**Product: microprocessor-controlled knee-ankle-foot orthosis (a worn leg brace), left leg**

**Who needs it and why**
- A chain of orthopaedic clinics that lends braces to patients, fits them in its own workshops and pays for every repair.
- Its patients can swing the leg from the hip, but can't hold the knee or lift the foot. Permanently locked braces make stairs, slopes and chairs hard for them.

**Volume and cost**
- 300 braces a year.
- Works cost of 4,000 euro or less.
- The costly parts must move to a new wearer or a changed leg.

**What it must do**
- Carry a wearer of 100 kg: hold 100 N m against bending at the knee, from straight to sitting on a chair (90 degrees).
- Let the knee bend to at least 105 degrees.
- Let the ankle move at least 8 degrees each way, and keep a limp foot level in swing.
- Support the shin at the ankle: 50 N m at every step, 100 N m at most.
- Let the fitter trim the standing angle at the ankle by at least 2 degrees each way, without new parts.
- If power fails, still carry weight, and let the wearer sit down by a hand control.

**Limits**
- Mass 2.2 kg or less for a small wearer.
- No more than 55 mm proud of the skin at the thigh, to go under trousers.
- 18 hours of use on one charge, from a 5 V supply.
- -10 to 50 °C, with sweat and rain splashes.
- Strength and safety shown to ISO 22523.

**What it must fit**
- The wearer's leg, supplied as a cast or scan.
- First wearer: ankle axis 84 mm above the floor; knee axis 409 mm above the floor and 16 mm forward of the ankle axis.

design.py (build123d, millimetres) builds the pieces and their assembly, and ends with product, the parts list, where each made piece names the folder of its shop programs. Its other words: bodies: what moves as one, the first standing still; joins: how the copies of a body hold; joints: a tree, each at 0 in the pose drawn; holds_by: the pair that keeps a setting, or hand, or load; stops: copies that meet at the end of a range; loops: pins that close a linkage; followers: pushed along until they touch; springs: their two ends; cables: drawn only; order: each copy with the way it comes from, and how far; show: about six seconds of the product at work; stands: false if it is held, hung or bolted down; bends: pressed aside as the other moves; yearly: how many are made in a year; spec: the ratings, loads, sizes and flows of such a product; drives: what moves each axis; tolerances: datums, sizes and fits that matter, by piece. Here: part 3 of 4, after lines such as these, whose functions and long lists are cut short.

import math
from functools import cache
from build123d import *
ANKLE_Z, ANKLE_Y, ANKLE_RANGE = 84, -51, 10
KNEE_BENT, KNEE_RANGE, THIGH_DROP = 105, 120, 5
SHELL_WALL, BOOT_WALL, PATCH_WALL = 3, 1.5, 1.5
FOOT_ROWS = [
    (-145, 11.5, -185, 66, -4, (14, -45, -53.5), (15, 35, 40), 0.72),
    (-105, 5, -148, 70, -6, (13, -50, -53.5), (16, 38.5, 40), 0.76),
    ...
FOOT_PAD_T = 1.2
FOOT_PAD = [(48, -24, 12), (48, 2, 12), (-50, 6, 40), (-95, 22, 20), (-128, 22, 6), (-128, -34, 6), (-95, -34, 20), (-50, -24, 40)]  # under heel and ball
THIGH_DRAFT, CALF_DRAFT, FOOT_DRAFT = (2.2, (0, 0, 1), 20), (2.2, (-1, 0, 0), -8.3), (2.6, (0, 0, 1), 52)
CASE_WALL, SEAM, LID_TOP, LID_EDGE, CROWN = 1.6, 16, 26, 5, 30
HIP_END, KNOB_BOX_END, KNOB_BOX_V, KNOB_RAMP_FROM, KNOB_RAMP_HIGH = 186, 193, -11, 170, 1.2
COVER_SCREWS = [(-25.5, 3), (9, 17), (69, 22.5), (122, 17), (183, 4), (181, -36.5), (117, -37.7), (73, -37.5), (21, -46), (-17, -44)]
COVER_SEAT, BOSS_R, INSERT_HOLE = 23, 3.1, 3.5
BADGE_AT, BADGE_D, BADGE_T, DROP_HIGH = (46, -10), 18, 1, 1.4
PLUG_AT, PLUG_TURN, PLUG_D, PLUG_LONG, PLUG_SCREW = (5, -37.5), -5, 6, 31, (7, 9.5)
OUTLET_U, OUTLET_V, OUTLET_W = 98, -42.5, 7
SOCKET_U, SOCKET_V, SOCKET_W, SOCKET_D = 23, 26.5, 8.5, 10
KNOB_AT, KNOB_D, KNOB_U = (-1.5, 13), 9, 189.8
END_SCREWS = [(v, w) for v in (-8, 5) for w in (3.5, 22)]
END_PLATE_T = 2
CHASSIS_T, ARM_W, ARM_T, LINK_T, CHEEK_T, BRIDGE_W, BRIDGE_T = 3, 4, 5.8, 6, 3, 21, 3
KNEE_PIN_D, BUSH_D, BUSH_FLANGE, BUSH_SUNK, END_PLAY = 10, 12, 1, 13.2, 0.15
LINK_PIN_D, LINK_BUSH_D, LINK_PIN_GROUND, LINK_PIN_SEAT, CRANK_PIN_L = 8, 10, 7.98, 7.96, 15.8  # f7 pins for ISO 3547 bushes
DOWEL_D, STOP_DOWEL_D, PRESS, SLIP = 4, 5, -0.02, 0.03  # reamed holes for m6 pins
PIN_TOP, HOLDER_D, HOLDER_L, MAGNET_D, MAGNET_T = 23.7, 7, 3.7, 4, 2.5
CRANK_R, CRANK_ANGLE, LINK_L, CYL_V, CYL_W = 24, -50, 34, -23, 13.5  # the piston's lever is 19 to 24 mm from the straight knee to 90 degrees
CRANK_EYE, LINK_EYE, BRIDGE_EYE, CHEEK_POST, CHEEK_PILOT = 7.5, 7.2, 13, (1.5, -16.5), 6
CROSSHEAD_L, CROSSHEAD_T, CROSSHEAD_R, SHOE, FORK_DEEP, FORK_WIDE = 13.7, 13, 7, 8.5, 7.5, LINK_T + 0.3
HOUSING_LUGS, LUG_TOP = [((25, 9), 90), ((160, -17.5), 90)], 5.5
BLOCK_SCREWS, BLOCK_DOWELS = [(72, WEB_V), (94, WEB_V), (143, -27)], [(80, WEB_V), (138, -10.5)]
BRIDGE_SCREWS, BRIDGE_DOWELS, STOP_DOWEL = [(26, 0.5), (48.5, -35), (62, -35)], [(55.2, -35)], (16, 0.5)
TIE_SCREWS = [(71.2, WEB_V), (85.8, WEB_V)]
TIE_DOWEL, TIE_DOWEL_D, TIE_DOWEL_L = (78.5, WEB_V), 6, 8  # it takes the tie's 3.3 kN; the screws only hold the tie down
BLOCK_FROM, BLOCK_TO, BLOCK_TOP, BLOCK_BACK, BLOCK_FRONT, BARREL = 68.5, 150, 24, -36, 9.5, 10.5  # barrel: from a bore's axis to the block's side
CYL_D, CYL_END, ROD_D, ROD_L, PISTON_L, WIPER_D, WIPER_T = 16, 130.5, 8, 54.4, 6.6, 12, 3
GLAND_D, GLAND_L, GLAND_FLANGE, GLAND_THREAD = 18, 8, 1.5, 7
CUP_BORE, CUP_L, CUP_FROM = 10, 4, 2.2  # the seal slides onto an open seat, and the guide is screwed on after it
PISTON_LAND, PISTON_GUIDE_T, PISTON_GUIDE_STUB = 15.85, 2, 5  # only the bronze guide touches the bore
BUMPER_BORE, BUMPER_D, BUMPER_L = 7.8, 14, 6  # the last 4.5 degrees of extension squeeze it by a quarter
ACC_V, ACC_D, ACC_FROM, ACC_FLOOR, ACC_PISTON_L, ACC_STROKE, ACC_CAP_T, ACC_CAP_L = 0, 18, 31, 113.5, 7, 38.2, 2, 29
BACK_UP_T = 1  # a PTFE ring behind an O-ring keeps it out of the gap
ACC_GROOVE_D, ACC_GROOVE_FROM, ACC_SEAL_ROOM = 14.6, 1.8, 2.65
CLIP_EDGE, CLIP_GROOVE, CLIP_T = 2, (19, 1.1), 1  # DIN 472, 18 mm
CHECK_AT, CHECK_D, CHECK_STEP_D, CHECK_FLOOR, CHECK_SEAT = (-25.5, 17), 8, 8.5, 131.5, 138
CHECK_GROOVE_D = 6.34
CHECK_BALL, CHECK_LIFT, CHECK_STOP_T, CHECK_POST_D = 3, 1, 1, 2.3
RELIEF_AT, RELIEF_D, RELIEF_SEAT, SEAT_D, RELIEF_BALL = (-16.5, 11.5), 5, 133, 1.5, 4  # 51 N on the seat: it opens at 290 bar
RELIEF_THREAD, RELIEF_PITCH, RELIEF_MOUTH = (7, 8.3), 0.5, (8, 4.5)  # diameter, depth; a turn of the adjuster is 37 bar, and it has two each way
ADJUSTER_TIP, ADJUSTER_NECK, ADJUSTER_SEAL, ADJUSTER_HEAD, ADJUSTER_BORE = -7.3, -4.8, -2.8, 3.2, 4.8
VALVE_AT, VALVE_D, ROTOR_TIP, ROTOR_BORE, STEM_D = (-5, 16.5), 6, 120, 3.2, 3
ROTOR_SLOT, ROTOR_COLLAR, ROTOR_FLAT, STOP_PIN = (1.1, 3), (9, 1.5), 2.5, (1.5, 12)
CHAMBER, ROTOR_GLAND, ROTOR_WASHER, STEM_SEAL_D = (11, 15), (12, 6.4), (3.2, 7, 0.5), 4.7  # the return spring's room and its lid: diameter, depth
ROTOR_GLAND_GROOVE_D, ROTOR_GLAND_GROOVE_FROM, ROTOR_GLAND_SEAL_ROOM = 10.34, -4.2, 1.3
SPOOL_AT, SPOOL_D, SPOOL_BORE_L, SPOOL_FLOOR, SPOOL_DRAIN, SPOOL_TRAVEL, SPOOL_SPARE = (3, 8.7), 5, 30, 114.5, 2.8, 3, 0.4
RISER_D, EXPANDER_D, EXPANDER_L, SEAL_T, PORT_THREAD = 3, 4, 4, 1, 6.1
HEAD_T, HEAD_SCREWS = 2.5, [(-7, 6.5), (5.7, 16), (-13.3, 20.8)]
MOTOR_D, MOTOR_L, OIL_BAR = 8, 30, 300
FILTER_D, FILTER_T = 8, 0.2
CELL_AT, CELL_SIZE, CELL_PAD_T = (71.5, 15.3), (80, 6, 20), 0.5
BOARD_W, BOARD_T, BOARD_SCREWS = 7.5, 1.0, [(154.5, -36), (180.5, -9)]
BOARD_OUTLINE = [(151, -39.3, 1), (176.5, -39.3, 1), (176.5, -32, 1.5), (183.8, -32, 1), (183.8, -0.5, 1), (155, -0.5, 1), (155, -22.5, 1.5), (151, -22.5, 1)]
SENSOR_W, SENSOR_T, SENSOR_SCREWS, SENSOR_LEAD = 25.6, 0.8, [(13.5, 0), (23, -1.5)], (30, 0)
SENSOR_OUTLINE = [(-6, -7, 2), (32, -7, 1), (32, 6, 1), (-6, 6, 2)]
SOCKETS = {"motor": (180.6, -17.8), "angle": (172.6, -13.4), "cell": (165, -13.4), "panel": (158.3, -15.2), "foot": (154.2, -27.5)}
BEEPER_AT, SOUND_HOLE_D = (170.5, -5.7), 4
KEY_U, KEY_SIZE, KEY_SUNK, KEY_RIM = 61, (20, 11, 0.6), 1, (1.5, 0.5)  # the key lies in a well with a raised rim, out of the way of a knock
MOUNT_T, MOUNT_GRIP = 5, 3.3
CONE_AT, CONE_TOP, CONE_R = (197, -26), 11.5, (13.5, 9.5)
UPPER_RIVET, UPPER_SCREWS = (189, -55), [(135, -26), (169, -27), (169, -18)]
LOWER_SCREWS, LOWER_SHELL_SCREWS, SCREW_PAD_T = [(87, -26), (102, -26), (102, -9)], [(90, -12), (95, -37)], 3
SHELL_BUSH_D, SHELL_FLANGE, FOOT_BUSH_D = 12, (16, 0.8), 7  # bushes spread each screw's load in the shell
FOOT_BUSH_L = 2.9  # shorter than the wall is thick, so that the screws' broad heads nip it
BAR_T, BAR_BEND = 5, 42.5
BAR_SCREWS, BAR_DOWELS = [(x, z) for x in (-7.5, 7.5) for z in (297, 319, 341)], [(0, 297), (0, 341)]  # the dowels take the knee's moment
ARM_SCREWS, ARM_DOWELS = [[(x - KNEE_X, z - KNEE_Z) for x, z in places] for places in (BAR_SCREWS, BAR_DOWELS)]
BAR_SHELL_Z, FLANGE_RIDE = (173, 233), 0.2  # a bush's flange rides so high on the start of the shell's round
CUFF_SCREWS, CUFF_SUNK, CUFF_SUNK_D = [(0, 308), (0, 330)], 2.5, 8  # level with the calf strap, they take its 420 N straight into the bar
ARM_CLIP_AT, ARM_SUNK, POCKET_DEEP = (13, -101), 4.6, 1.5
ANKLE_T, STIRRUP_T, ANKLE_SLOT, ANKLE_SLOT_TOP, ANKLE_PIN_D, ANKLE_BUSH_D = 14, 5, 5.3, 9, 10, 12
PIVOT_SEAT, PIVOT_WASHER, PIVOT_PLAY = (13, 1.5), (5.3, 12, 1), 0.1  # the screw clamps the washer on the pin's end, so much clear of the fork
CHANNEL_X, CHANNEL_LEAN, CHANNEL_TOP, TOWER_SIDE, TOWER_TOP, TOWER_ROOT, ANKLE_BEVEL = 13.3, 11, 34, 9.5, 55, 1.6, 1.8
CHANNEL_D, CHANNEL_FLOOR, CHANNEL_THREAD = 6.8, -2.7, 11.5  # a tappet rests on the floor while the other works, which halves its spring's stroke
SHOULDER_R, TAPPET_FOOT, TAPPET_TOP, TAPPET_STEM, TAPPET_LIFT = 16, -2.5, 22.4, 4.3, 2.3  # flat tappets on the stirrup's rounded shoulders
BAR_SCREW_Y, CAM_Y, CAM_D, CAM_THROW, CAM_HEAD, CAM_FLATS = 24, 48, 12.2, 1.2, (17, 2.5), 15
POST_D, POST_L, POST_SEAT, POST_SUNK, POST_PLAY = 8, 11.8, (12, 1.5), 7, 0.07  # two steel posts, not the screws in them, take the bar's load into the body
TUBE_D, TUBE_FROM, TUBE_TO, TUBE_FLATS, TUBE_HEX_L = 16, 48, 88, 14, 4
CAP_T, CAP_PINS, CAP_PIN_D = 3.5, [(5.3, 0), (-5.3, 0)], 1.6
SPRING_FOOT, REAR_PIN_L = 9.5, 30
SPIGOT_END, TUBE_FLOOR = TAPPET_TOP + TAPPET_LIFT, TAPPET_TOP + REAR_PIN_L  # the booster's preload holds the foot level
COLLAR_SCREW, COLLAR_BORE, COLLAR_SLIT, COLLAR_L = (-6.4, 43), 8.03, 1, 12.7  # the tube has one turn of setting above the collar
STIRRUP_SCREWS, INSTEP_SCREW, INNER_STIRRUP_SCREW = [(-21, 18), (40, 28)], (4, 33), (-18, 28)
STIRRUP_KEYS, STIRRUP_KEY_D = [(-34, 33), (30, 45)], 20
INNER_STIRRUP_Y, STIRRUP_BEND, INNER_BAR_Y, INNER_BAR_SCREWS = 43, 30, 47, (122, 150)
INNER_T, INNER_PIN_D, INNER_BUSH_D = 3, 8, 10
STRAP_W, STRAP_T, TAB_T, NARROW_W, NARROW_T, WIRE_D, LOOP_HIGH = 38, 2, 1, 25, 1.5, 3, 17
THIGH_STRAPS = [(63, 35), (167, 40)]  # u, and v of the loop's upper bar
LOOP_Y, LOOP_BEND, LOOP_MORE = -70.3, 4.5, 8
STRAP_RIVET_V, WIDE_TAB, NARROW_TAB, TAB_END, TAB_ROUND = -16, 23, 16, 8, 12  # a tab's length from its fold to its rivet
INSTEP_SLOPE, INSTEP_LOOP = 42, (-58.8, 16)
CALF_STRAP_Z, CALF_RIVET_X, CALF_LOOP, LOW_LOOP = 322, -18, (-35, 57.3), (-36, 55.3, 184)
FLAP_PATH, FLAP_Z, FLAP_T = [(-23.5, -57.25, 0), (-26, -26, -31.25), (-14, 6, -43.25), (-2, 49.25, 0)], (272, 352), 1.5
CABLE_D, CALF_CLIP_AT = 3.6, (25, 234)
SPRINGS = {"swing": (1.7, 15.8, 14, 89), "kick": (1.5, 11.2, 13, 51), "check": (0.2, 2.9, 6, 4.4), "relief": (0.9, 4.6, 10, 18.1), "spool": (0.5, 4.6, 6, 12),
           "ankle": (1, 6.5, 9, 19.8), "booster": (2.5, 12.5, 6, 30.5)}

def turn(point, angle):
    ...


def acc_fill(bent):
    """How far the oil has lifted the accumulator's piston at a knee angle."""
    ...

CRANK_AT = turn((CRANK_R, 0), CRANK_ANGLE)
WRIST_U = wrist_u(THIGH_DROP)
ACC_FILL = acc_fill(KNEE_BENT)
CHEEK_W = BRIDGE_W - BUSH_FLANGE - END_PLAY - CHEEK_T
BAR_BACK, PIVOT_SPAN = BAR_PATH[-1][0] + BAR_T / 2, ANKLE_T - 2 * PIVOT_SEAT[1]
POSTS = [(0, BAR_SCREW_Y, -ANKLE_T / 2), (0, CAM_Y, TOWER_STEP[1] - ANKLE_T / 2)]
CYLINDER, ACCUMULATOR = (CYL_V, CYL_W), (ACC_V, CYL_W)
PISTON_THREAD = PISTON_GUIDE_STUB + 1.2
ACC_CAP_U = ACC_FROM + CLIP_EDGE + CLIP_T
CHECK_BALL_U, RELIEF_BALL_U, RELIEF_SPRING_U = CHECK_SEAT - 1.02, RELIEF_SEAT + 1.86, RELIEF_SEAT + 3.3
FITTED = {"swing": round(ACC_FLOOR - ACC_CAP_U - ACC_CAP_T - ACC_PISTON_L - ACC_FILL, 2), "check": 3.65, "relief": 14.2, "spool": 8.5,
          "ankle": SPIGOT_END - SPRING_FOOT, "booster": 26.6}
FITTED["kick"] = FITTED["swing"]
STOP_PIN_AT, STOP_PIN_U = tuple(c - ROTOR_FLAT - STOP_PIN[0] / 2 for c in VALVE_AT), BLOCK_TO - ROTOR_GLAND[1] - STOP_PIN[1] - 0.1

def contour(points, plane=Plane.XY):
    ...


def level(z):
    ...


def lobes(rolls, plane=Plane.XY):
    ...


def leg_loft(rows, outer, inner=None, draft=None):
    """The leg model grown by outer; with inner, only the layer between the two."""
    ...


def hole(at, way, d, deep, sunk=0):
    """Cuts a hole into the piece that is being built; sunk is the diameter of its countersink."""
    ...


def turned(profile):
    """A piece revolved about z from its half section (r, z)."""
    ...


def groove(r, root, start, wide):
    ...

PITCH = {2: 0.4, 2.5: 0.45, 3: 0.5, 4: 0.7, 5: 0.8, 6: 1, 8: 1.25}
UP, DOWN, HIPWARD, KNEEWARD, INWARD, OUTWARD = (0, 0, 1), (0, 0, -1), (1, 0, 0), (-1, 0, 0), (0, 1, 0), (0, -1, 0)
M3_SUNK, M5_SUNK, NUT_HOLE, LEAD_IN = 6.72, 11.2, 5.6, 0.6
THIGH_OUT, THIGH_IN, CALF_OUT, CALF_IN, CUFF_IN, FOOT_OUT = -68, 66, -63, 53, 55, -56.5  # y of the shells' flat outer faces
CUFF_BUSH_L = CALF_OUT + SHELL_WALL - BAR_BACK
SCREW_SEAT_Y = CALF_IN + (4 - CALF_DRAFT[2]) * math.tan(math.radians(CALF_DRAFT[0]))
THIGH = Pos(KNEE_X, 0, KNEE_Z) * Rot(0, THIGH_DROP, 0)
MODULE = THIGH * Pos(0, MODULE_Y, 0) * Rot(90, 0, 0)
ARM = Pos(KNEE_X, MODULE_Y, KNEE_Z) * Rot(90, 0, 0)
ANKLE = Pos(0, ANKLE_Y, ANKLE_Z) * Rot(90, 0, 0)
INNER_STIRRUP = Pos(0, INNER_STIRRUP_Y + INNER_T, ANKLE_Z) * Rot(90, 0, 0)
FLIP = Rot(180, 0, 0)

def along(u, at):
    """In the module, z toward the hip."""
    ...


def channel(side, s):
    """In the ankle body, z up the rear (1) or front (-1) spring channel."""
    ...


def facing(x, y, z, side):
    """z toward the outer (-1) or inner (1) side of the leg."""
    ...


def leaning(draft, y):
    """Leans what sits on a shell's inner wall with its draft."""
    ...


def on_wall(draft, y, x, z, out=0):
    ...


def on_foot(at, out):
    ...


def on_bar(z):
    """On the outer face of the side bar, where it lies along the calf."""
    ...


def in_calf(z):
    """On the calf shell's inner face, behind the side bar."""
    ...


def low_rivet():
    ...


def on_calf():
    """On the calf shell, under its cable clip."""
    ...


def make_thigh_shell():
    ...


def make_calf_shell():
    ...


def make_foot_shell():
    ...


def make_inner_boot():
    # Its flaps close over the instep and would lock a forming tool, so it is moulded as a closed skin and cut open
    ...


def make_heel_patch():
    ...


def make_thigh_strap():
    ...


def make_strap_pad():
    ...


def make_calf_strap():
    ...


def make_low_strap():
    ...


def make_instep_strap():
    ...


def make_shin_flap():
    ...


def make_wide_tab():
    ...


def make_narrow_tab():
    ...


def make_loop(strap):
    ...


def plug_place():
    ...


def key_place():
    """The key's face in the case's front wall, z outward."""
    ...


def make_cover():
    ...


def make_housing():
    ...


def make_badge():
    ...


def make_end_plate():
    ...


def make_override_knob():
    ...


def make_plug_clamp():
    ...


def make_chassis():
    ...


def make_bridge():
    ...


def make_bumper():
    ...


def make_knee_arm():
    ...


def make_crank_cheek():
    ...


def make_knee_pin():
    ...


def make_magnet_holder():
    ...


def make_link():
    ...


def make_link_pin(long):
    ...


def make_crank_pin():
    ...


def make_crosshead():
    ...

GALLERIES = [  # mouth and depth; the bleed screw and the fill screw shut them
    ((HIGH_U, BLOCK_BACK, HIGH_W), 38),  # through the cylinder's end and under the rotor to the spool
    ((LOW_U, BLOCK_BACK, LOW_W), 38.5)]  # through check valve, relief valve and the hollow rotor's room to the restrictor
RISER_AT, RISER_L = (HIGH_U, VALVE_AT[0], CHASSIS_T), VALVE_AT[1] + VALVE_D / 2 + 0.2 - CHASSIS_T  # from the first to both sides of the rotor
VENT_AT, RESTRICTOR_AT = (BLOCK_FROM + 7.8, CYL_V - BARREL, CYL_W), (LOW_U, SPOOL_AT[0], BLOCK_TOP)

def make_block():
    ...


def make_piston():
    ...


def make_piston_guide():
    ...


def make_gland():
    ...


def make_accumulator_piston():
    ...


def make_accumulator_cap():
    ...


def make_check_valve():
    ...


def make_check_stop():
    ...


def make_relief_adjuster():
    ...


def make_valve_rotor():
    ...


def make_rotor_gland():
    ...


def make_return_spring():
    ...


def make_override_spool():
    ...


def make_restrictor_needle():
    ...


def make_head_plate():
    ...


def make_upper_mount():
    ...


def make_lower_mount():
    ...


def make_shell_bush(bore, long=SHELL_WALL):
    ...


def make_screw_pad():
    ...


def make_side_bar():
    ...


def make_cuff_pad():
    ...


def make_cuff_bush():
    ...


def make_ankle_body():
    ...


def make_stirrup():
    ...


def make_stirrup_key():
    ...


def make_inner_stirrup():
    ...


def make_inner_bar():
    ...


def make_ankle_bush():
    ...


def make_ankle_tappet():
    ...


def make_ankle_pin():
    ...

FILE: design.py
def make_inner_pin():
    r = INNER_PIN_D / 2 - 0.05  # its play lets the two hinges stand 2 degrees out of line
    with BuildPart() as pin:
        add(turned([(2, -1.5), (6.5, -1.5), (6.8, -1.2), (6.8, 0), (r, 0), (r, 3.85), (r - 0.3, 4.15), (2.98, 4.15), (2.98, 6.5), (2.68, 6.8), (2, 6.8)]))
        with Locations((0, 0, -1.5)):
            Box(15, 1.5, 1.4, mode=Mode.SUBTRACT)
    return pin.part

def make_bar_post():
    r, flange, high = POST_D / 2 + 0.01, POST_SEAT[0] / 2 - 0.2, POST_SEAT[1]  # its end is hollowed for a countersunk head
    return turned([(2.5, 0), (flange - 0.3, 0), (flange, 0.3), (flange, high), (r, high), (r, POST_L - 0.3), (r - 0.2, POST_L), (POST_SUNK / 2, POST_L),
                   (2.5, POST_L + 2.5 - POST_SUNK / 2)])


def cam_blank():
    r, (head, high) = CAM_D / 2, CAM_HEAD
    return turned([(0, 0.2 - BAR_T), (r - 0.2, 0.2 - BAR_T), (r, 0.5 - BAR_T), (r, 0), (head / 2, 0), (head / 2, high - 0.3), (head / 2 - 0.3, high), (0, high)])


def make_alignment_cam():
    with BuildPart() as cam:  # an eccentric ring on the upper post; its head clamps the bar
        add(cam_blank())
        Box(CAM_FLATS, 20, 20, mode=Mode.INTERSECT)
        hole((0, -CAM_THROW, 0), DOWN, POST_D + POST_PLAY, BAR_T)
        hole((0, -CAM_THROW, 0), UP, 5.3, CAM_HEAD[1])
    return cam.part


def make_booster_tube():
    r = TUBE_D / 2
    with BuildPart() as tube:
        add(turned([(1.6, SPIGOT_END), (3.2, SPIGOT_END), (4, SPIGOT_END + 0.8), *groove(4, 3.15, CHANNEL_TOP + 0.5, 2), (4, TUBE_FROM), (r - 0.5, TUBE_FROM),
                    (r, TUBE_FROM + 0.5), (r, TUBE_TO), (7, TUBE_TO), (7, TUBE_TO - 7.5), (6.5, TUBE_TO - 7.5), (6.5, TUBE_FLOOR), (1.6, TUBE_FLOOR)]))
        with BuildSketch(level(TUBE_FROM)):
            Circle(r + 1)
            RegularPolygon(TUBE_FLATS / 2, 6, major_radius=False, mode=Mode.SUBTRACT)
        extrude(amount=TUBE_HEX_L, mode=Mode.SUBTRACT)
    return tube.part


def make_booster_plunger():
    top = TUBE_TO + CAP_T - 10 - TUBE_FLOOR - TAPPET_LIFT
    return turned([(0, 0), (6.1, 0), (6.4, 0.3), (6.4, 3), (3.2, 3, 0.5), (3.2, top - 0.5), (2.7, top), (0, top)])


def make_booster_cap():
    r = TUBE_D / 2
    with BuildPart() as cap:
        add(turned([(3, -6), (6.3, -6), (7, -5.3), (7, -1.6), (6.3, -1.6), (6.3, 0), (r, 0), (r, CAP_T - 0.6), (r - 0.6, CAP_T), (3, CAP_T)]))
        for at in CAP_PINS:
            hole((*at, CAP_T), DOWN, CAP_PIN_D, CAP_PIN_D)
    return cap.part


def collar_outline():
    side = TOWER_SIDE - 0.1
    return lobes([(0, 0, 7), (1 - side, 4.5, 1), (1 - side, -4.5, 1)])


def make_collar():
    with BuildPart() as collar:
        extrude(collar_outline(), amount=COLLAR_L)
        hole((0, 0, COLLAR_L), DOWN, COLLAR_BORE, COLLAR_L, COLLAR_BORE + LEAD_IN)
        with Locations((-TOWER_SIDE, 0)):
            Box(2 * TOWER_ROOT, 14, 2 * TOWER_ROOT, mode=Mode.SUBTRACT)
        with Locations((-7, 0)):
            Box(8, COLLAR_SLIT, 2 * COLLAR_L, mode=Mode.SUBTRACT)
        at = (COLLAR_SCREW[0], -8, COLLAR_SCREW[1] - CHANNEL_TOP)
        for d, deep in ((5, 3.5), (2.7, 8), (2.5, 16)):
            hole(at, INWARD, d, deep)
    return collar.part


# ---- Bought parts
def shank(d, long):
    tip = 0.6 * PITCH[d]
    return [(0, -long), (d / 2 - tip, -long), (d / 2, tip - long)]


@cache
def make_screw(name):
    """A button head, binding head, countersunk, pan head, tapping or set screw, by its standard name."""
    kind, size = name.split()
    d, long = map(float, size.lstrip("M").split("x"))
    key = {2.5: 1.5, 3: 2, 4: 2.5, 5: 3}.get(d)
    if kind == "ISO7380":
        r, top = 0.95 * d, 0.55 * d
        profile = [*shank(d, long), (d / 2, 0), (r, 0), (r, 0.15 * top), (0.72 * r, top, 0.5 * d), (0, top)]
    elif kind == "JIS1111":
        r, top, key = 1.03 * d, 0.66 * d, None
        profile = [*shank(d, long), (d / 2, 0), (r, 0), (r, 0.6 * top, 0.2 * d), (0.5 * r, top, d), (0, top)]
    elif kind == "ISO10642":
        top, profile = 0, [*shank(d, long), (d / 2, -0.62 * d), (1.12 * d, 0), (0, 0)]
    elif kind == "ISO4026":
        top, key, profile = 0, d / 2, [*shank(d, long), (d / 2, 0), (0, 0)]
    else:
        (r, top), key = {2: (2, 1.6), 2.2: (2.1, 1.8), 4: (4, 3.1)}[d], None
        point = shank(d, long) if kind == "ISO7045" else [(0, -long), (0.2, -long), (d / 2, 0.8 * d - long)]
        profile = [*point, (d / 2, 0), (r, 0), (r, top, 0.7 * top), (0, top)]
    with BuildPart() as screw:
        add(turned(profile))
        with BuildSketch(level(top)):
            if key:
                RegularPolygon(key / 2, 6, major_radius=False)
            else:
                Rectangle(d, 0.22 * d)
                Rectangle(0.22 * d, d)
        extrude(amount=-0.4 * d, mode=Mode.SUBTRACT)
    return screw.part


@cache
def make_ring(bore, outside, high):
    return turned([(bore / 2, 0), (outside / 2, 0), (outside / 2, high), (bore / 2, high)])


@cache
def make_dowel(d, long):
    return turned([(0, 0), (0.4 * d, 0), (d / 2, d / 10), (d / 2, long - d / 10), (0.4 * d, long), (0, long)])


@cache
def make_o_ring(bore, cord):
    return Torus((bore + cord) / 2, cord / 2)


@cache
def make_ball(d):
    return Sphere(d / 2)


def make_spring(name):
    wire, outside = SPRINGS[name][:2]
    return make_ring(outside - 2 * wire, outside, FITTED[name])


@cache
def make_insert():
    return turned([(1.25, -4), (1.75, -4), (1.75, 0), (1.25, 0)])


@cache
def make_knee_bush():
    return turned([(5, 0), (9, 0), (9, 1), (6, 1), (6, 4), (5, 4)])


def make_lock_nut():
    with BuildPart() as nut:
        add(turned([(4, 0), (6.5, 0), (7.6, 0.8), (7.6, 3.2), (6.5, 4), (4, 4)]))
        with BuildSketch():
            RegularPolygon(6.5, 6, major_radius=False)
        extrude(amount=4, mode=Mode.INTERSECT)
    return nut.part


def make_back_up_ring(root, bore):
    with BuildPart() as ring:
        add(make_ring(root + 0.02, bore - 0.02, BACK_UP_T))
        with Locations(((root + bore) / 4, 0, BACK_UP_T / 2)):
            Box(3, 0.1, 4, rotation=(60, 0, 0), mode=Mode.SUBTRACT)
    return ring.part


def make_cup_seal():
    inner, outer = CUP_BORE / 2, CYL_D / 2
    return turned([(inner, 0), (outer, 0), (outer + 0.2, CUP_L - 0.5), (outer - 0.1, CUP_L), (outer - 0.9, CUP_L), ((inner + outer) / 2, CUP_L / 2),
                   (inner + 0.9, CUP_L), (inner + 0.1, CUP_L), (inner - 0.2, CUP_L - 0.5)])


def make_circlip():
    with BuildPart() as clip:
        with BuildSketch():
            Circle(CLIP_GROOVE[0] / 2)
            with Locations((0.4, 0)):
                Circle(7.7, mode=Mode.SUBTRACT)
            with PolarLocations(7.1, 2, -25, 100):
                Circle(1.7)
                Circle(0.75, mode=Mode.SUBTRACT)
            with Locations((8, 0)):
                Rectangle(6, 3.2, mode=Mode.SUBTRACT)
        extrude(amount=CLIP_T)
    return clip.part


def make_wiper():
    r = WIPER_D / 2 + 0.05
    return turned([(3.9, 0), (4.4, 0), (4.8, 0.7), (r, 0.7), (r, WIPER_T), (4.3, WIPER_T), (4.3, 1)])


@cache
def make_sleeve_nut():
    return turned([(2, -2.7), (2.7, -2.7), (2.7, 0), (6, 0), (6, 0.4), (5, 0.8), (2, 0.8)])


@cache
def make_rivet(grip, under=9):
    return turned([(0, 0.9), (3, 0.9), (4.5, 0.4), (4.5, 0), (2, 0), (2, -grip), (under / 2, -grip), (under / 2, -grip - 0.4), (under / 3, -grip - 0.9), (0, -grip - 0.9)])


def make_motor():
    r = MOTOR_D / 2
    return turned([(1.02, -2), (2.5, -2), (2.5, 0), (r, 0), *groove(r, r - 0.2, 12, 0.5), (r, MOTOR_L), (0, MOTOR_L), (0, 4), (1.02, 4)])


def make_motor_shaft():
    with BuildPart() as shaft:
        add(turned([(0, -5.2), (1, -5.2), (1, 3.95), (0, 3.95)]))
        with Locations((1, 0, -4.3), (-1, 0, -4.3)):
            Box(1, 3, 4, mode=Mode.SUBTRACT)
    return shaft.part


def make_cell():
    with BuildPart() as cell:
        Box(*CELL_SIZE, align=(Align.CENTER, Align.CENTER, Align.MIN))
        fillet(cell.edges().filter_by(Axis.X), 1.5)
    return cell.part


def make_cell_pad():
    with BuildPart() as pad:
        Box(*CELL_SIZE[:2], CELL_PAD_T, align=(Align.CENTER, Align.CENTER, Align.MIN))
    return pad.part


def make_power_key():
    with BuildPart() as key:
        Box(*KEY_SIZE, align=(Align.CENTER, Align.CENTER, Align.MAX))
    return key.part


def make_charge_socket():
    r = SOCKET_D / 2
    return turned([(0, -5), (r, -5), (r, 0), (7, 0), (7, 0.8), (6.2, 1.6), (4.4, 1.6), (4, 0.6), (1, 0.6), (1, 1.2), (0, 1.2)])


def make_plug():
    r = PLUG_D / 2
    return turned([(0, 0), (r - 0.8, 0), (r, 1.5), *groove(r, r - 0.6, 5, 2), *groove(r, r - 0.3, 14, 0.6), *groove(r, r - 0.3, 22, 0.6), (r, PLUG_LONG - 4), (r - 0.8, PLUG_LONG), (0, PLUG_LONG)])


def make_outlet():
    with BuildPart() as outlet:
        add(turned([(0, -3), (2.55, -3), (2.55, 0), (4, 0), (4, 1), (3, 5.5, 1.5), (0, 5.5)]))
        add(Solid.make_cylinder(2.3, 7, Plane((0, 0, 2.9), z_dir=KNEEWARD)))
    return outlet.part


def make_p_clip(bore, wide, reach):
    """A nylon P-clip; its screw is the origin, its cable runs along x."""
    r = bore / 2 + 1
    with BuildPart() as clip:
        with BuildSketch(Plane.YZ):
            Polygon((-reach, 0), (5.5, 0), (5.5, 2), (-reach, 2), align=None)
            with Locations((-reach, r)):
                Circle(r)
                Circle(bore / 2, mode=Mode.SUBTRACT)
        extrude(amount=wide / 2, both=True)
        Hole(2.2)
    return clip.part


def make_foot_sensor():
    with BuildPart() as sensor:  # it lies on the shell's sole
        add(leg_loft(FOOT_ROWS, 0, -FOOT_PAD_T, FOOT_DRAFT))
        extrude(contour(FOOT_PAD), amount=20, mode=Mode.INTERSECT)
    return sensor.part


# ---- Circuit boards
def make_main_board():
    with BuildPart() as board:
        extrude(contour(BOARD_OUTLINE), amount=BOARD_T)
        with Locations(*BOARD_SCREWS):
            Hole(1.35)
    return board.part


def make_angle_board():
    with BuildPart() as board:  # it is fitted parts down
        extrude(contour([(u, -v, r) for u, v, r in SENSOR_OUTLINE]), amount=SENSOR_T)
        with Locations(*[(u, -v) for u, v in SENSOR_SCREWS]):
            Hole(1.1)
    return board.part


# ---- Places
LINK_FROM = turn(CRANK_AT, THIGH_DROP)
LINK = MODULE * Pos(*LINK_FROM, CYL_W - LINK_T / 2) * Rot(0, 0, math.degrees(math.asin((CYL_V - LINK_FROM[1]) / LINK_L)))
PISTON, ACC_PISTON = along(WRIST_U + CROSSHEAD_L, CYLINDER), along(ACC_FLOOR - ACC_FILL, ACCUMULATOR) * FLIP
GLAND, ROTOR = along(BLOCK_FROM - GLAND_FLANGE, CYLINDER), along(BLOCK_TO, VALVE_AT)
PORTS = [MODULE * facing(*at, -1) for at, _ in GALLERIES]
FILTERS = [MODULE * facing(*VENT_AT, -1), along(ACC_CAP_U, ACCUMULATOR) * FLIP, MODULE * Pos(*BEEPER_AT, CASE_WALL)]
PLUG = MODULE * plug_place()
INSTEP = Pos(INSTEP_SCREW[0], 0, INSTEP_SCREW[1]) * Rot(0, INSTEP_SLOPE - 90, 0) * Plane.YZ.location
LOW_STRAP = on_bar(BAR_SHELL_Z[0]) * Pos(0, 0, -BAR_T - SHELL_WALL) * Rot(-90, 0, 0)
THIGH_BANDS = [THIGH * Pos(u, 0, v) * Plane.YZ.location for u, v in THIGH_STRAPS]
# A tab's frame: the origin in its fold, x toward its loop, y away from the shell
WIDE_TABS = [*[place * Pos(LOOP_Y, -LOOP_HIGH) * Rot(0, 0, 90) for place in THIGH_BANDS],
             leaning(CALF_DRAFT, CUFF_IN) * Pos(CALF_LOOP[0] + LOOP_HIGH, CALF_LOOP[1], CALF_STRAP_Z) * Rot(0, 180, 0)]
NARROW_TABS = [INSTEP * Pos(*INSTEP_LOOP) * Rot(0, 0, 90), leaning(CALF_DRAFT, CALF_IN) * Pos(LOW_LOOP[0] + LOOP_HIGH, *LOW_LOOP[1:]) * Rot(0, 180, 0)]
ON_WIDE_TAB, ON_NARROW_TAB = [Pos(-long, -0.28) * Rot(-90, 0, 0) for long in (WIDE_TAB, NARROW_TAB)]
ARM_CLIP = ARM * Pos(*ARM_CLIP_AT, ARM_W + ARM_T) * Rot(0, 0, -8)
SPRING_PLACES = {"swing": ACC_PISTON * Pos(0, 0, ACC_PISTON_L), "kick": ACC_PISTON * Pos(0, 0, ACC_PISTON_L), "check": along(CHECK_FLOOR + CHECK_STOP_T, CHECK_AT),
                 "relief": along(RELIEF_SPRING_U, RELIEF_AT), "spool": along(SPOOL_FLOOR, SPOOL_AT), "booster": ANKLE * channel(1, TUBE_FLOOR + 3)}


def strap_lift(v):
    return (v + STRAP_RIVET_V - THIGH_DRAFT[2]) * math.tan(math.radians(THIGH_DRAFT[0]))


def across(u):
    """In the module, a plate that stands across the thigh."""
    return MODULE * Plane.YZ.offset(u).location


def in_module(places, w, down=False):
    return [MODULE * Pos(*at, w) * (FLIP if down else Pos()) for at in places]


if __name__ == "__main__":
    thigh_strap, strap_pad, wide_tab, narrow_tab = make_thigh_strap(), make_strap_pad(), make_wide_tab(), make_narrow_tab()
    wide_loop, narrow_loop, tappet, bar_post, stirrup_key = make_loop(STRAP_W), make_loop(NARROW_W), make_ankle_tappet(), make_bar_post(), make_stirrup_key()
    shell_bush, tapped_bush, cuff_bush = make_shell_bush(4.2), make_shell_bush(4), make_cuff_bush()
    assembly = Compound(children=[
        Location() * make_foot_shell(),  # Foot shell-1
        Location() * make_inner_boot(),  # Inner boot-1
        Location() * make_heel_patch(),  # Heel patch-1
        Location() * make_foot_sensor(),  # Foot sensor-1
        ANKLE * Pos(0, 0, -STIRRUP_T / 2) * make_stirrup(),  # Stirrup-1
        INNER_STIRRUP * make_inner_stirrup(),  # Inner stirrup-1
        ANKLE * Pos(0, 0, -STIRRUP_T / 2) * make_ring(ANKLE_PIN_D, ANKLE_BUSH_D, STIRRUP_T),  # Stirrup bush-1
        *[facing(x, FOOT_OUT + SHELL_WALL, z, 1) * stirrup_key for x, z in STIRRUP_KEYS],  # Stirrup key
        INNER_STIRRUP * make_ankle_bush(),  # Ankle bush-1
        INSTEP * make_instep_strap(),  # Instep strap-1
        *[place * narrow_tab for place in NARROW_TABS],  # Narrow tab
        *[place * narrow_loop for place in NARROW_TABS],  # Narrow loop
        ANKLE * make_ankle_body(),  # Ankle body-1
        *[ANKLE * Pos(at) * bar_post for at in POSTS],  # Bar post
        ANKLE * Pos(0, 0, -PIVOT_SPAN / 2) * make_ankle_pin(),  # Ankle pin-1
        ANKLE * Pos(0, 0, PIVOT_SPAN / 2 + PIVOT_PLAY) * make_ring(*PIVOT_WASHER),  # Ankle washer-1
        ANKLE * Pos(0, 0, PIVOT_SPAN / 2 + PIVOT_PLAY + PIVOT_WASHER[2]) * make_screw("ISO7380 M5x8"),  # Ankle screw, thread lock-1
        *[ANKLE * channel(side, 0) * tappet for side in (1, -1)],  # Ankle tappet
        *[ANKLE * channel(side, SPRING_FOOT) * make_spring("ankle") for side in (1, -1)],  # Ankle spring
        ANKLE * channel(1, TAPPET_TOP) * make_dowel(3, REAR_PIN_L),  # Rear limiter pin-1
        ANKLE * channel(-1, SPIGOT_END + 16) * make_screw("ISO4026 M8x16"),  # Front adjuster-1
        ANKLE * channel(1, CHANNEL_TOP) * make_collar(),  # Booster collar-1
        ANKLE * channel(1, COLLAR_SCREW[1]) * facing(COLLAR_SCREW[0], -4.5, 0, -1) * make_screw("ISO7380 M2.5x10"),  # Collar screw-1
        ANKLE * channel(-1, CHANNEL_TOP) * make_lock_nut(),  # Lock nut-1
        ANKLE * channel(1, 0) * make_booster_tube(),  # Booster tube-1
        ANKLE * channel(1, TUBE_FLOOR) * make_booster_plunger(),  # Booster plunger-1
        SPRING_PLACES["booster"] * make_spring("booster"),  # Booster spring-1
        ANKLE * channel(1, TUBE_TO) * make_booster_cap(),  # Booster cap-1
        ANKLE * channel(1, TUBE_TO + CAP_T) * make_screw("ISO4026 M6x10"),  # Range screw, thread lock-1
        ANKLE * Pos(0, CAM_Y + CAM_THROW, ANKLE_T / 2) * make_alignment_cam(),  # Alignment cam-1
        ANKLE * Pos(0, CAM_Y, ANKLE_T / 2 + CAM_HEAD[1]) * make_screw("ISO7380 M5x12"),  # Cam screw, thread lock-1
        ANKLE * Pos(0, BAR_SCREW_Y, ANKLE_T / 2) * make_screw("ISO10642 M5x12"),  # Bar screw, thread lock-1
        facing(0, INNER_BAR_Y + INNER_T, ANKLE_Z, -1) * make_inner_bar(),  # Inner bar-1
        facing(0, INNER_STIRRUP_Y - 0.15, ANKLE_Z, 1) * make_inner_pin(),  # Inner pin-1
        facing(0, INNER_STIRRUP_Y + INNER_T, ANKLE_Z, 1) * make_ring(8.2, 16, 1),  # Thrust washer-1
        Location() * make_side_bar(),  # Side bar-1
        Location() * make_calf_shell(),  # Calf shell-1
        Location() * make_cuff_pad(),  # Cuff pad-1
        Pos(0, 0, sum(FLAP_Z) / 2) * make_shin_flap(),  # Shin flap-1
        Pos(0, 0, CALF_STRAP_Z) * make_calf_strap(),  # Calf strap-1
        LOW_STRAP * make_low_strap(),  # Low calf strap-1
        on_calf() * make_p_clip(CABLE_D + 0.2, 9.5, 10),  # Calf clip-1
        ARM_CLIP * make_p_clip(2 * CABLE_D + 0.4, 9.5, 10),  # Arm clip-1
        ARM * Pos(0, 0, ARM_W) * make_knee_arm(),  # Knee arm-1
        ARM * make_knee_pin(),  # Knee pin-1
        ARM * Pos(0, 0, PIN_TOP - HOLDER_L) * make_magnet_holder(),  # Magnet holder-1
        ARM * Pos(0, 0, PIN_TOP - MAGNET_T) * make_ring(0, MAGNET_D, MAGNET_T),  # Knee magnet-1
        ARM * Pos(0, 0, CHEEK_W) * make_crank_cheek(),  # Crank cheek-1
        ARM * Pos(*CHEEK_POST, CHEEK_W + CHEEK_T) * make_screw("ISO10642 M3x16"),  # Cheek screw, thread lock-1
        ARM * Pos(*CRANK_AT, ARM_W) * make_crank_pin(),  # Crank pin-1
        LINK * make_link(),  # Link-1
        *[LINK * Pos(x, 0) * make_ring(LINK_PIN_D + 0.02, LINK_BUSH_D, LINK_T) for x in (0, LINK_L)],  # Link bush
        MODULE * Pos(WRIST_U, *CYLINDER) * make_crosshead(),  # Crosshead-1
        MODULE * Pos(WRIST_U, CYL_V, CYL_W - CROSSHEAD_T / 2) * make_link_pin(CROSSHEAD_T),  # Wrist pin-1
        PISTON * make_piston(),  # Piston-1
        PISTON * Pos(0, 0, ROD_L + CUP_FROM) * make_cup_seal(),  # Piston seal-1
        PISTON * Pos(0, 0, ROD_L + PISTON_L) * make_piston_guide(),  # Piston guide-1
        PISTON * Pos(0, 0, ROD_L - BUMPER_L) * make_bumper(),  # Extension bumper-1
        MODULE * make_block(),  # Hydraulic block-1
        GLAND * make_gland(),  # Gland-1
        GLAND * make_wiper(),  # Rod wiper-1
        MODULE * Pos(RISER_AT) * make_ring(0, EXPANDER_D + 0.04, EXPANDER_L),  # Expander plug-1
        *[place * make_ring(4, 7, SEAL_T) for place in PORTS],  # Fill sealing washer
        *[place * Pos(0, 0, SEAL_T) * make_screw("ISO7380 M4x6") for place in PORTS],  # Fill screw
        *[place * make_ring(0, FILTER_D, FILTER_T) for place in FILTERS],  # Vent filter
        MODULE * Pos(RESTRICTOR_AT) * make_restrictor_needle(),  # Restrictor needle-1
        MODULE * Pos(RESTRICTOR_AT) * Pos(0, 0, -1.45) * make_o_ring(3.2, 1),  # Needle seal-1
        ACC_PISTON * make_accumulator_piston(),  # Accumulator piston-1
        ACC_PISTON * Pos(0, 0, ACC_GROOVE_FROM + ACC_SEAL_ROOM / 2) * make_o_ring(14.5, 2),  # Accumulator seal-1
        ACC_PISTON * Pos(0, 0, ACC_GROOVE_FROM + ACC_SEAL_ROOM) * make_back_up_ring(ACC_GROOVE_D, ACC_D),  # Accumulator back-up ring-1
        SPRING_PLACES["swing"] * make_spring("swing"),  # Swing spring-1
        SPRING_PLACES["kick"] * make_spring("kick"),  # Second-stage spring-1
        along(ACC_CAP_U, ACCUMULATOR) * make_accumulator_cap(),  # Accumulator cap-1
        along(ACC_FROM + CLIP_EDGE, ACCUMULATOR) * make_circlip(),  # Circlip-1
        along(CHECK_FLOOR, CHECK_AT) * make_check_valve(),  # Check valve body-1
        along(CHECK_FLOOR + 3.15, CHECK_AT) * make_o_ring(6, 1),  # Check valve seal-1
        along(CHECK_FLOOR + 3.8, CHECK_AT) * make_back_up_ring(CHECK_GROOVE_D, CHECK_D),  # Back-up ring-1
        along(CHECK_FLOOR + 11.65, CHECK_AT) * make_o_ring(6.5, 1),  # Check valve outer seal-1
        along(CHECK_BALL_U, CHECK_AT) * make_ball(CHECK_BALL),  # Check ball-1
        along(CHECK_FLOOR, CHECK_AT) * make_check_stop(),  # Check valve stop-1
        SPRING_PLACES["check"] * make_spring("check"),  # Check spring-1
        along(RELIEF_BALL_U, RELIEF_AT) * make_ball(RELIEF_BALL),  # Relief ball-1
        SPRING_PLACES["relief"] * make_spring("relief"),  # Relief spring-1
        along(BLOCK_TO, RELIEF_AT) * make_relief_adjuster(),  # Relief adjuster-1
        along(BLOCK_TO + ADJUSTER_SEAL + 0.65, RELIEF_AT) * make_o_ring(6, 1),  # Relief seal-1
        ROTOR * make_valve_rotor(),  # Valve rotor-1
        ROTOR * make_return_spring(),  # Valve return spring-1
        ROTOR * Pos(0, 0, -ROTOR_GLAND[1] - ROTOR_WASHER[2]) * make_ring(*ROTOR_WASHER),  # Rotor thrust washer-1
        ROTOR * make_rotor_gland(),  # Rotor gland-1
        ROTOR * Pos(0, 0, 0.65 - ROTOR_GLAND[1]) * make_o_ring(2.8, 1),  # Rotor seal-1
        ROTOR * Pos(0, 0, ROTOR_GLAND_GROOVE_FROM + ROTOR_GLAND_SEAL_ROOM / 2) * make_o_ring(10, 1),  # Rotor gland seal-1
        ROTOR * Pos(0, 0, ROTOR_GLAND_GROOVE_FROM + ROTOR_GLAND_SEAL_ROOM) * make_back_up_ring(ROTOR_GLAND_GROOVE_D, ROTOR_GLAND[0]),  # Rotor gland back-up ring-1
        along(STOP_PIN_U, STOP_PIN_AT) * make_dowel(*STOP_PIN),  # Valve stop pin-1
        along(BLOCK_TO, SPOOL_AT) * make_override_spool(),  # Override spool-1
        along(BLOCK_TO - 3.15, SPOOL_AT) * make_o_ring(3.2, 1),  # Spool seal-1
        SPRING_PLACES["spool"] * make_spring("spool"),  # Spool spring-1
        across(KNOB_U) * make_override_knob(),  # Override knob-1
        across(BLOCK_TO) * make_head_plate(),  # Head plate-1
        *[along(BLOCK_TO + HEAD_T, at) * make_screw("ISO7380 M3x8") for at in HEAD_SCREWS],  # Head screw, thread lock
        along(BLOCK_TO + HEAD_T, VALVE_AT) * make_motor(),  # Valve motor-1
        along(BLOCK_TO + HEAD_T, VALVE_AT) * make_motor_shaft(),  # Valve motor shaft-1
        MODULE * make_chassis(),  # Chassis-1
        MODULE * make_bridge(),  # Bridge-1
        MODULE * Pos(*TIE_DOWEL, BLOCK_TOP + BRIDGE_T - TIE_DOWEL_L) * make_dowel(TIE_DOWEL_D, TIE_DOWEL_L),  # Tie dowel-1
        *[place * make_screw("ISO10642 M3x8") for place in in_module(TIE_SCREWS, BLOCK_TOP + BRIDGE_T)],  # Tie screw, thread lock
        *[MODULE * place * make_knee_bush() for place in (Pos(0, 0, ARM_W) * FLIP, Pos(0, 0, BRIDGE_W - BUSH_FLANGE))],  # Knee bush
        *[place * make_dowel(DOWEL_D, 8) for place in (*in_module(BLOCK_DOWELS + BRIDGE_DOWELS, 0), *[ARM * Pos(*at, ARM_W - BAR_T) for at in ARM_DOWELS])],  # Dowel
        MODULE * Pos(*STOP_DOWEL) * make_dowel(STOP_DOWEL_D, 10),  # Stop dowel-1
        MODULE * make_housing(),  # Inner housing-1
        MODULE * make_cover(),  # Outer cover-1
        MODULE * Pos(*BADGE_AT, CROWN + DROP_HIGH - 0.7) * make_badge(),  # Badge-1

        across(KNOB_BOX_END) * make_end_plate(),  # End plate-1
        *[along(KNOB_BOX_END + END_PLATE_T, at) * make_screw("TAPPING 2.2x6.5") for at in END_SCREWS],  # End screw
        *[place * make_screw("ISO7380 M2.5x12") for place in in_module(COVER_SCREWS, COVER_SEAT)],  # Cover screw
        *[place * make_insert() for place in (*in_module(COVER_SCREWS, SEAM), *in_module(BOARD_SCREWS, BOARD_W), PLUG * Pos(*PLUG_SCREW))],  # Insert
        *[place * make_screw("ISO7380 M2.5x5") for place in (*in_module([at for at, _ in HOUSING_LUGS], LUG_TOP),
                                                             *in_module(BOARD_SCREWS, BOARD_W + BOARD_T), PLUG * Pos(*PLUG_SCREW, 2))],  # Small screw
        MODULE * Pos(0, 0, BOARD_W) * make_main_board(),  # Main board-1
        MODULE * Pos(0, 0, SENSOR_W + SENSOR_T) * FLIP * make_angle_board(),  # Knee encoder board-1
        *[place * make_screw("ISO7045 M2x4") for place in in_module(SENSOR_SCREWS, SENSOR_W + SENSOR_T)],  # Encoder screw
        MODULE * Pos(*CELL_AT, CHASSIS_T) * make_cell_pad(),  # Battery pad-1
        MODULE * Pos(*CELL_AT, CHASSIS_T + CELL_PAD_T) * make_cell(),  # Battery-1
        MODULE * facing(SOCKET_U, SOCKET_V, SOCKET_W, 1) * make_charge_socket(),  # Charge socket-1
        MODULE * key_place() * make_power_key(),  # Power key-1
        MODULE * facing(OUTLET_U, OUTLET_V, OUTLET_W, -1) * make_outlet(),  # Cable grommet-1
        PLUG * make_plug_clamp(),  # Plug clamp-1
        PLUG * Pos(0, 0, PLUG_D / 2) * Rot(0, 90, 0) * make_plug(),  # Sensor plug-1
        MODULE * Pos(0, 0, -MOUNT_T) * make_upper_mount(),  # Upper mount-1
        MODULE * Pos(0, 0, -MOUNT_T) * make_lower_mount(),  # Lower mount-1
        *[place * make_screw("ISO7380 M3x6") for place in in_module(UPPER_SCREWS + LOWER_SCREWS, -MOUNT_GRIP, True)],  # Mount screw, thread lock
        MODULE * Pos(*CONE_AT, CONE_TOP) * make_screw("ISO7045 M4x20"),  # Long shell screw-1
        MODULE * Pos(*UPPER_RIVET) * make_rivet(MOUNT_T + SHELL_WALL + SHELL_FLANGE[1]),  # Mount rivet-1
        THIGH * make_thigh_shell(),  # Thigh shell-1
        MODULE * Pos(0, 0, -MOUNT_T - SHELL_WALL - SHELL_FLANGE[1] - SCREW_PAD_T) * make_screw_pad(),  # Screw pad-1
        *[Pos(0, strap_lift(v)) * place * thigh_strap for place, (_, v) in zip(THIGH_BANDS, THIGH_STRAPS)],  # Thigh strap
        *[place * strap_pad for place in THIGH_BANDS],  # Strap pad
        *[place * wide_tab for place in WIDE_TABS],  # Wide tab
        *[place * wide_loop for place in WIDE_TABS],  # Wide loop
        *[THIGH * on_wall(THIGH_DRAFT, THIGH_IN, u, v + STRAP_RIVET_V, STRAP_T) * make_rivet(5, 17) for u, v in THIGH_STRAPS],  # Strap rivet
        *[place * make_rivet(5) for place in (*[tab * ON_WIDE_TAB for tab in WIDE_TABS], NARROW_TABS[1] * ON_NARROW_TAB,
                                              facing(CALF_RIVET_X, CALF_OUT, CALF_STRAP_Z, -1), low_rivet())],  # Rivet
        *[place * make_screw("ISO10642 M3x8") for place in in_module(BLOCK_SCREWS + BRIDGE_SCREWS, 0, True)],  # Frame screw, thread lock
        *[facing(x, BAR_BACK, z, 1) * make_screw("ISO7380 M4x10") for x, z in BAR_SCREWS],  # Arm screw, thread lock
        ARM_CLIP * Pos(0, 0, 2) * make_screw("ISO7380 M4x6"),  # Clip screw-1
        *[place * shell_bush for place in in_module([*LOWER_SHELL_SCREWS, UPPER_RIVET], -MOUNT_T - SHELL_WALL, True)],  # Shell bush
        *[place * tapped_bush for place in (MODULE * Pos(*CONE_AT, -MOUNT_T - SHELL_WALL) * FLIP, *map(in_calf, BAR_SHELL_Z))],  # Tapped shell bush
        *[facing(x, BAR_BACK + CUFF_BUSH_L, z, 1) * cuff_bush for x, z in CUFF_SCREWS],  # Cuff bush
        *[facing(x, BAR_BACK + CUFF_BUSH_L - CUFF_SUNK, z, 1) * make_screw("ISO7380 M4x14") for x, z in CUFF_SCREWS],  # Cuff screw
        *[facing(x, FOOT_OUT + SHELL_WALL, z, -1) * make_ring(5.2, FOOT_BUSH_D, FOOT_BUSH_L) for x, z in (*STIRRUP_SCREWS, INSTEP_SCREW)],  # Foot bush
        *[facing(x, FOOT_OUT, z, -1) * make_screw("JIS1111 M5x8") for x, z in STIRRUP_SCREWS],  # Stirrup screw
        NARROW_TABS[0] * ON_NARROW_TAB * make_screw("JIS1111 M5x10"),  # Instep screw-1
        *[place * make_screw("ISO7380 M4x8") for place in (*in_module(LOWER_SHELL_SCREWS, -MOUNT_T - SHELL_WALL - SHELL_FLANGE[1], True),
                                                           facing(0, INNER_BAR_Y + INNER_T, ANKLE_Z, 1))],  # Button screw, nylon patch
        *[place * make_screw("ISO7045 M4x6") for place in (on_foot(INNER_STIRRUP_SCREW, INNER_T),
                                                           *[facing(0, SCREW_SEAT_Y, z, 1) for z in INNER_BAR_SCREWS], on_calf() * Pos(0, 0, 2))],  # Short shell screw
        *[place * make_screw("ISO7045 M4x8") for place in (on_foot(INSTEP_SCREW, INNER_T + NARROW_T), *map(on_bar, BAR_SHELL_Z))],  # Shell screw
        *[place * make_sleeve_nut() for place in (*[on_foot(at, -SHELL_WALL) * FLIP for at in (INSTEP_SCREW, INNER_STIRRUP_SCREW)],
                                                  on_calf() * Pos(0, 0, -SHELL_WALL - 0.35) * FLIP)],  # Sleeve nut
    ])


# ---- Product
def spot(place, *at):
    return [round(v, 3) for v in (place * Pos(*at)).position]


def way(place, *to):
    return [round(v, 5) for v in (place * Pos(*to)).position - place.position]


def copies(name, *numbers):
    return [f"{name}-{n}" for n in numbers]


def locked(name, *numbers):
    return copies(name + ", thread lock", *numbers)


def put(names, side, travel=40):
    return {"put": [names] if isinstance(names, str) else names, "from": list(side), "travel": travel}


def first(name):
    return {"put": [name]}


def threaded(name):
    return {"put": [name], "in_place": "threaded"}


def thread(male, d, start, end, pitch=None):
    start, end = [[0, 0, p] if isinstance(p, (int, float)) else list(p) for p in (start, end)]
    return {"male": male, "d": d, "pitch": pitch or PITCH[d], "from": start, "to": end}


def made(folder, material, finish, *threads, **more):
    return {"folder": folder, "material": material, "finish": finish, **({"threads": list(threads)} if threads else {}), **more}


def bought(name, material, finish, grams, **more):
    return {"bought": name, "material": material, "finish": finish, "grams": grams, **more}


def slide(name, on, moves, place, low, high, **more):
    return {"name": name, "type": "slide", "on": on, "moves": moves, "at": spot(place), "axis": way(place, *UP), "range": [round(low, 3), round(high, 3)], **more}


def spring(copy, name, low, high, place=None):
    place = place or SPRING_PLACES[name]
    return {"copy": copy, "from": [low, spot(place)], "to": [high, spot(place, 0, 0, FITTED[name])]}


def cable(d, stops):
    """A cable through (body, point), each point passed on the way from the one before to the next."""
    points = [Vector(p) for _, p in stops]
    legs = [(b - a).normalized() for a, b in zip(points, points[1:])]
    ways = [(a + b).normalized() for a, b in zip(legs[:1] + legs, legs + legs[-1:])]
    return {"d": d, "finish": "black rubber", "through": [[body, list(p), list(to)] for (body, _), p, to in zip(stops, points, ways)]}


def lead(socket, *points, pin=0):
    """A lead inside the module, down onto its socket on the main board."""
    ends = [(SOCKETS[socket][0], SOCKETS[socket][1] + pin, BOARD_W + BOARD_T + w) for w in (3, 0)]
    return cable(1, [("thigh", spot(MODULE, *p)) for p in (*points, *ends)])


def knee_at(bent):
    """The joint values at a knee angle; the oil moves the accumulator with the piston."""
    return {"knee": bent - KNEE_BENT, "accumulator": round(acc_fill(bent) - ACC_FILL, 3)}


OUT, BACK, HIP, KNEE, FRONT, REAR = [way(MODULE, *to) for to in (UP, DOWN, HIPWARD, KNEEWARD, INWARD, OUTWARD)]
REAR_CHANNEL, FRONT_CHANNEL = [way(ANKLE * channel(side, 0), *UP) for side in (1, -1)]
OFF_BAR, UNDER_BAR, OFF_FOOT, INTO_FOOT = [way(place, *to) for place in (on_bar(0), on_foot((0, 0), 0)) for to in (UP, DOWN)]
ALU, HARD_ALU, STAINLESS, SHEET, HARD = "aluminium 6061-T6", "aluminium 7075-T6", "stainless steel 303", "stainless steel 304", "stainless steel 420"
WEBBING, CASE, BLACK, GREY = "#1c1c1e fabric", "#4f4b4a plastic", "black plastic", "#55545a plastic"
ANODISED = "#18181a anodised aluminium"

product = {
    "name": "Microprocessor knee-ankle-foot orthosis (worn leg brace) with hydraulic knee",
    "yearly": 300,
    "pieces": {
        "Thigh shell": made("thigh_shell", "PP", "#66788a plastic"),
        "Calf shell": made("calf_shell", "PP", GREY),
        "Foot shell": made("foot_shell", "PP", GREY),
        "Inner boot": made("inner_boot", "LDPE", "#dcdcdc plastic", flexible=True),
        "Shin flap": made("shin_flap", "PP", "#c4c6c2 plastic", flexible=True),
        "Heel patch": made("heel_patch", "rubber EPDM", "black rubber"),
        # Each strap's folded tail holds on it by hook and loop tape
        "Thigh strap": made("thigh_strap", "fabric", WEBBING),
        "Strap pad": made("strap_pad", "felt", "#262626 felt"),
        "Screw pad": made("screw_pad", "felt", "#262626 felt"),
        "Calf strap": made("calf_strap", "fabric", WEBBING),
        "Low calf strap": made("low_strap", "fabric", WEBBING),
        "Instep strap": made("instep_strap", "fabric", WEBBING),
        "Wide tab": made("wide_tab", "fabric", WEBBING),
        "Narrow tab": made("narrow_tab", "fabric", WEBBING),
        "Outer cover": made("cover", "PA12", CASE),
        "Inner housing": made("housing", "PA12", CASE),
        "Badge": made("badge", "acrylic", "#8fb6e8 plastic"),
        "End plate": made("end_plate", "acetal (POM)", BLACK),
        "Override knob": made("override_knob", "PA12", BLACK),
        "Plug clamp": made("plug_clamp", "PA12", BLACK),
        "Chassis": made("chassis", HARD_ALU, ANODISED),
        "Bridge": made("bridge", HARD_ALU, "#6a6a66 anodised aluminium"),
        "Extension bumper": made("bumper", "TPU", "#d08a20 plastic"),
        "Knee arm": made("knee_arm", HARD, "#b8a888 stainless steel"),
        "Crank cheek": made("crank_cheek", HARD_ALU, "#b09a74 anodised aluminium"),
        "Knee pin": made("knee_pin", HARD, "stainless steel"),
        "Magnet holder": made("magnet_holder", ALU, "aluminium"),
        "Link": made("link", SHEET, "stainless steel"),
        "Crank pin": made("crank_pin", HARD, "stainless steel"),
        "Wrist pin": made("wrist_pin", HARD, "stainless steel"),
        "Crosshead": made("crosshead", "phosphor bronze", "bronze", thread(False, 6, (CROSSHEAD_L, 0, 0), (FORK_DEEP, 0, 0))),
        "Hydraulic block": made("block", ALU, "#77787a anodised aluminium",
                                thread(False, GLAND_D, (BLOCK_FROM, *CYLINDER), (BLOCK_FROM + GLAND_THREAD, *CYLINDER), 1),
                                thread(False, 10, (BLOCK_TO, *CHECK_AT), (BLOCK_TO - 4.2, *CHECK_AT), 1),
                                thread(False, RELIEF_THREAD[0], *[(BLOCK_TO - deep, *RELIEF_AT) for _, deep in (RELIEF_MOUTH, RELIEF_THREAD)], RELIEF_PITCH),
                                thread(False, 3, *[(*RESTRICTOR_AT[:2], BLOCK_TOP - deep) for deep in (3.9, 8.7)])),
        # Thread lock also goes on the threads of piston rod, piston guide, gland, check valve and motor nose
        "Piston": made("piston", HARD, "stainless steel", thread(True, 6, -6, -1.6), thread(False, 5, ROD_L + PISTON_L, ROD_L + PISTON_L - PISTON_THREAD)),
        "Piston guide": made("piston_guide", "phosphor bronze", "bronze", thread(True, 5, -PISTON_GUIDE_STUB, -1.3)),
        "Gland": made("gland", "phosphor bronze", "bronze", thread(True, GLAND_D, GLAND_FLANGE + 1.6, GLAND_L, 1)),
        "Accumulator piston": made("accumulator_piston", "acetal (POM)", "white plastic"),
        "Accumulator cap": made("accumulator_cap", ALU, "aluminium"),
        "Check valve body": made("check_valve", STAINLESS, "stainless steel", thread(True, 10, 14.7, 18.3, 1)),
        "Check valve stop": made("check_stop", STAINLESS, "stainless steel"),
        "Relief adjuster": made("relief_adjuster", STAINLESS, "stainless steel", thread(True, RELIEF_THREAD[0], ADJUSTER_TIP, ADJUSTER_NECK, RELIEF_PITCH)),
        "Valve rotor": made("valve_rotor", HARD, "stainless steel"),
        "Rotor gland": made("rotor_gland", ALU, "aluminium"),
        "Override spool": made("override_spool", HARD, "stainless steel"),
        "Restrictor needle": made("needle", STAINLESS, "stainless steel", thread(True, 3, -7.5, -4.2)),
        "Head plate": made("head_plate", HARD_ALU, "aluminium"),
        "Upper mount": made("upper_mount", ALU, ANODISED),
        "Lower mount": made("lower_mount", ALU, ANODISED),
        "Shell bush": made("shell_bush", STAINLESS, "stainless steel"),
        "Tapped shell bush": made("tapped_bush", STAINLESS, "stainless steel"),
        "Cuff bush": made("cuff_bush", STAINLESS, "stainless steel"),
        "Cuff pad": made("cuff_pad", "PA12", GREY),
        "Side bar": made("side_bar", HARD_ALU, "#cfcfcf anodised aluminium"),
        "Ankle body": made("ankle_body", HARD_ALU, "#a39d92 anodised aluminium",
                           *[thread(False, 8, spot(channel(side, CHANNEL_TOP)), spot(channel(side, CHANNEL_TOP - CHANNEL_THREAD))) for side in (1, -1)]),
        "Stirrup": made("stirrup", HARD, "stainless steel"),
        "Inner stirrup": made("inner_stirrup", SHEET, "stainless steel"),
        "Inner bar": made("inner_bar", SHEET, "stainless steel"),
        "Ankle bush": made("ankle_bush", "phosphor bronze", "bronze"),
        "Ankle tappet": made("ankle_tappet", HARD, "stainless steel"),
        "Ankle pin": made("ankle_pin", HARD, "stainless steel"),
        "Bar post": made("bar_post", HARD, "stainless steel"),
        "Stirrup key": made("stirrup_key", "PP", GREY),
        "Inner pin": made("inner_pin", STAINLESS, "stainless steel"),
        "Alignment cam": made("alignment_cam", HARD, "stainless steel"),
        "Booster tube": made("booster_tube", STAINLESS, "stainless steel", thread(True, 8, SPIGOT_END, CHANNEL_TOP + 0.5), thread(False, 14, TUBE_TO, TUBE_TO - 7.5, 1)),
        "Booster plunger": made("booster_plunger", HARD, "stainless steel"),
        "Booster cap": made("booster_cap", ALU, ANODISED, thread(True, 14, -6, -1.6, 1)),
        "Booster collar": made("collar", ALU, ANODISED),
        **{name: made(kind + "_spring", "spring steel", "steel") for name, kind in (
            ("Swing spring", "swing"), ("Second-stage spring", "kick"), ("Check spring", "check"), ("Spool spring", "spool"),
            ("Relief spring", "relief"), ("Valve return spring", "return"), ("Booster spring", "booster"))},
        "Ankle spring": made("ankle_spring", SHEET, "stainless steel"),
        "Main board": made("main_board", "FR4", "#1f6b3a plastic"),
        "Knee encoder board": made("angle_board", "FR4", "#1f6b3a plastic"),
        "Valve motor": bought("DC motor 8 mm, 3 V 0.5 W, with 64:1 planetary gearhead and encoder", "steel", "stainless steel", 8, threads=[thread(True, 5, 0, -2, 0.5)]),
        "Valve motor shaft": bought("DC motor 8 mm, 3 V 0.5 W, with 64:1 planetary gearhead and encoder", "steel", "steel", 0.2),
        "Battery": bought("lithium-ion pouch cell 602080, 3.7 V 1.0 Ah, with protection and thermistor", "aluminium", "#3a62b0 plastic", 20),
        "Battery pad": bought("double-sided foam tape 80 x 6 x 0.5", "foam", "grey foam", 0.1),
        "Charge socket": bought("magnetic charging socket, 2 pole, 5 V 1 A, with lead", "stainless steel", "chrome", 3),
        "Power key": bought("sealed membrane key with lamp 3 V, 20 x 11, self-adhesive, with lead", "PET", CASE, 0.4),
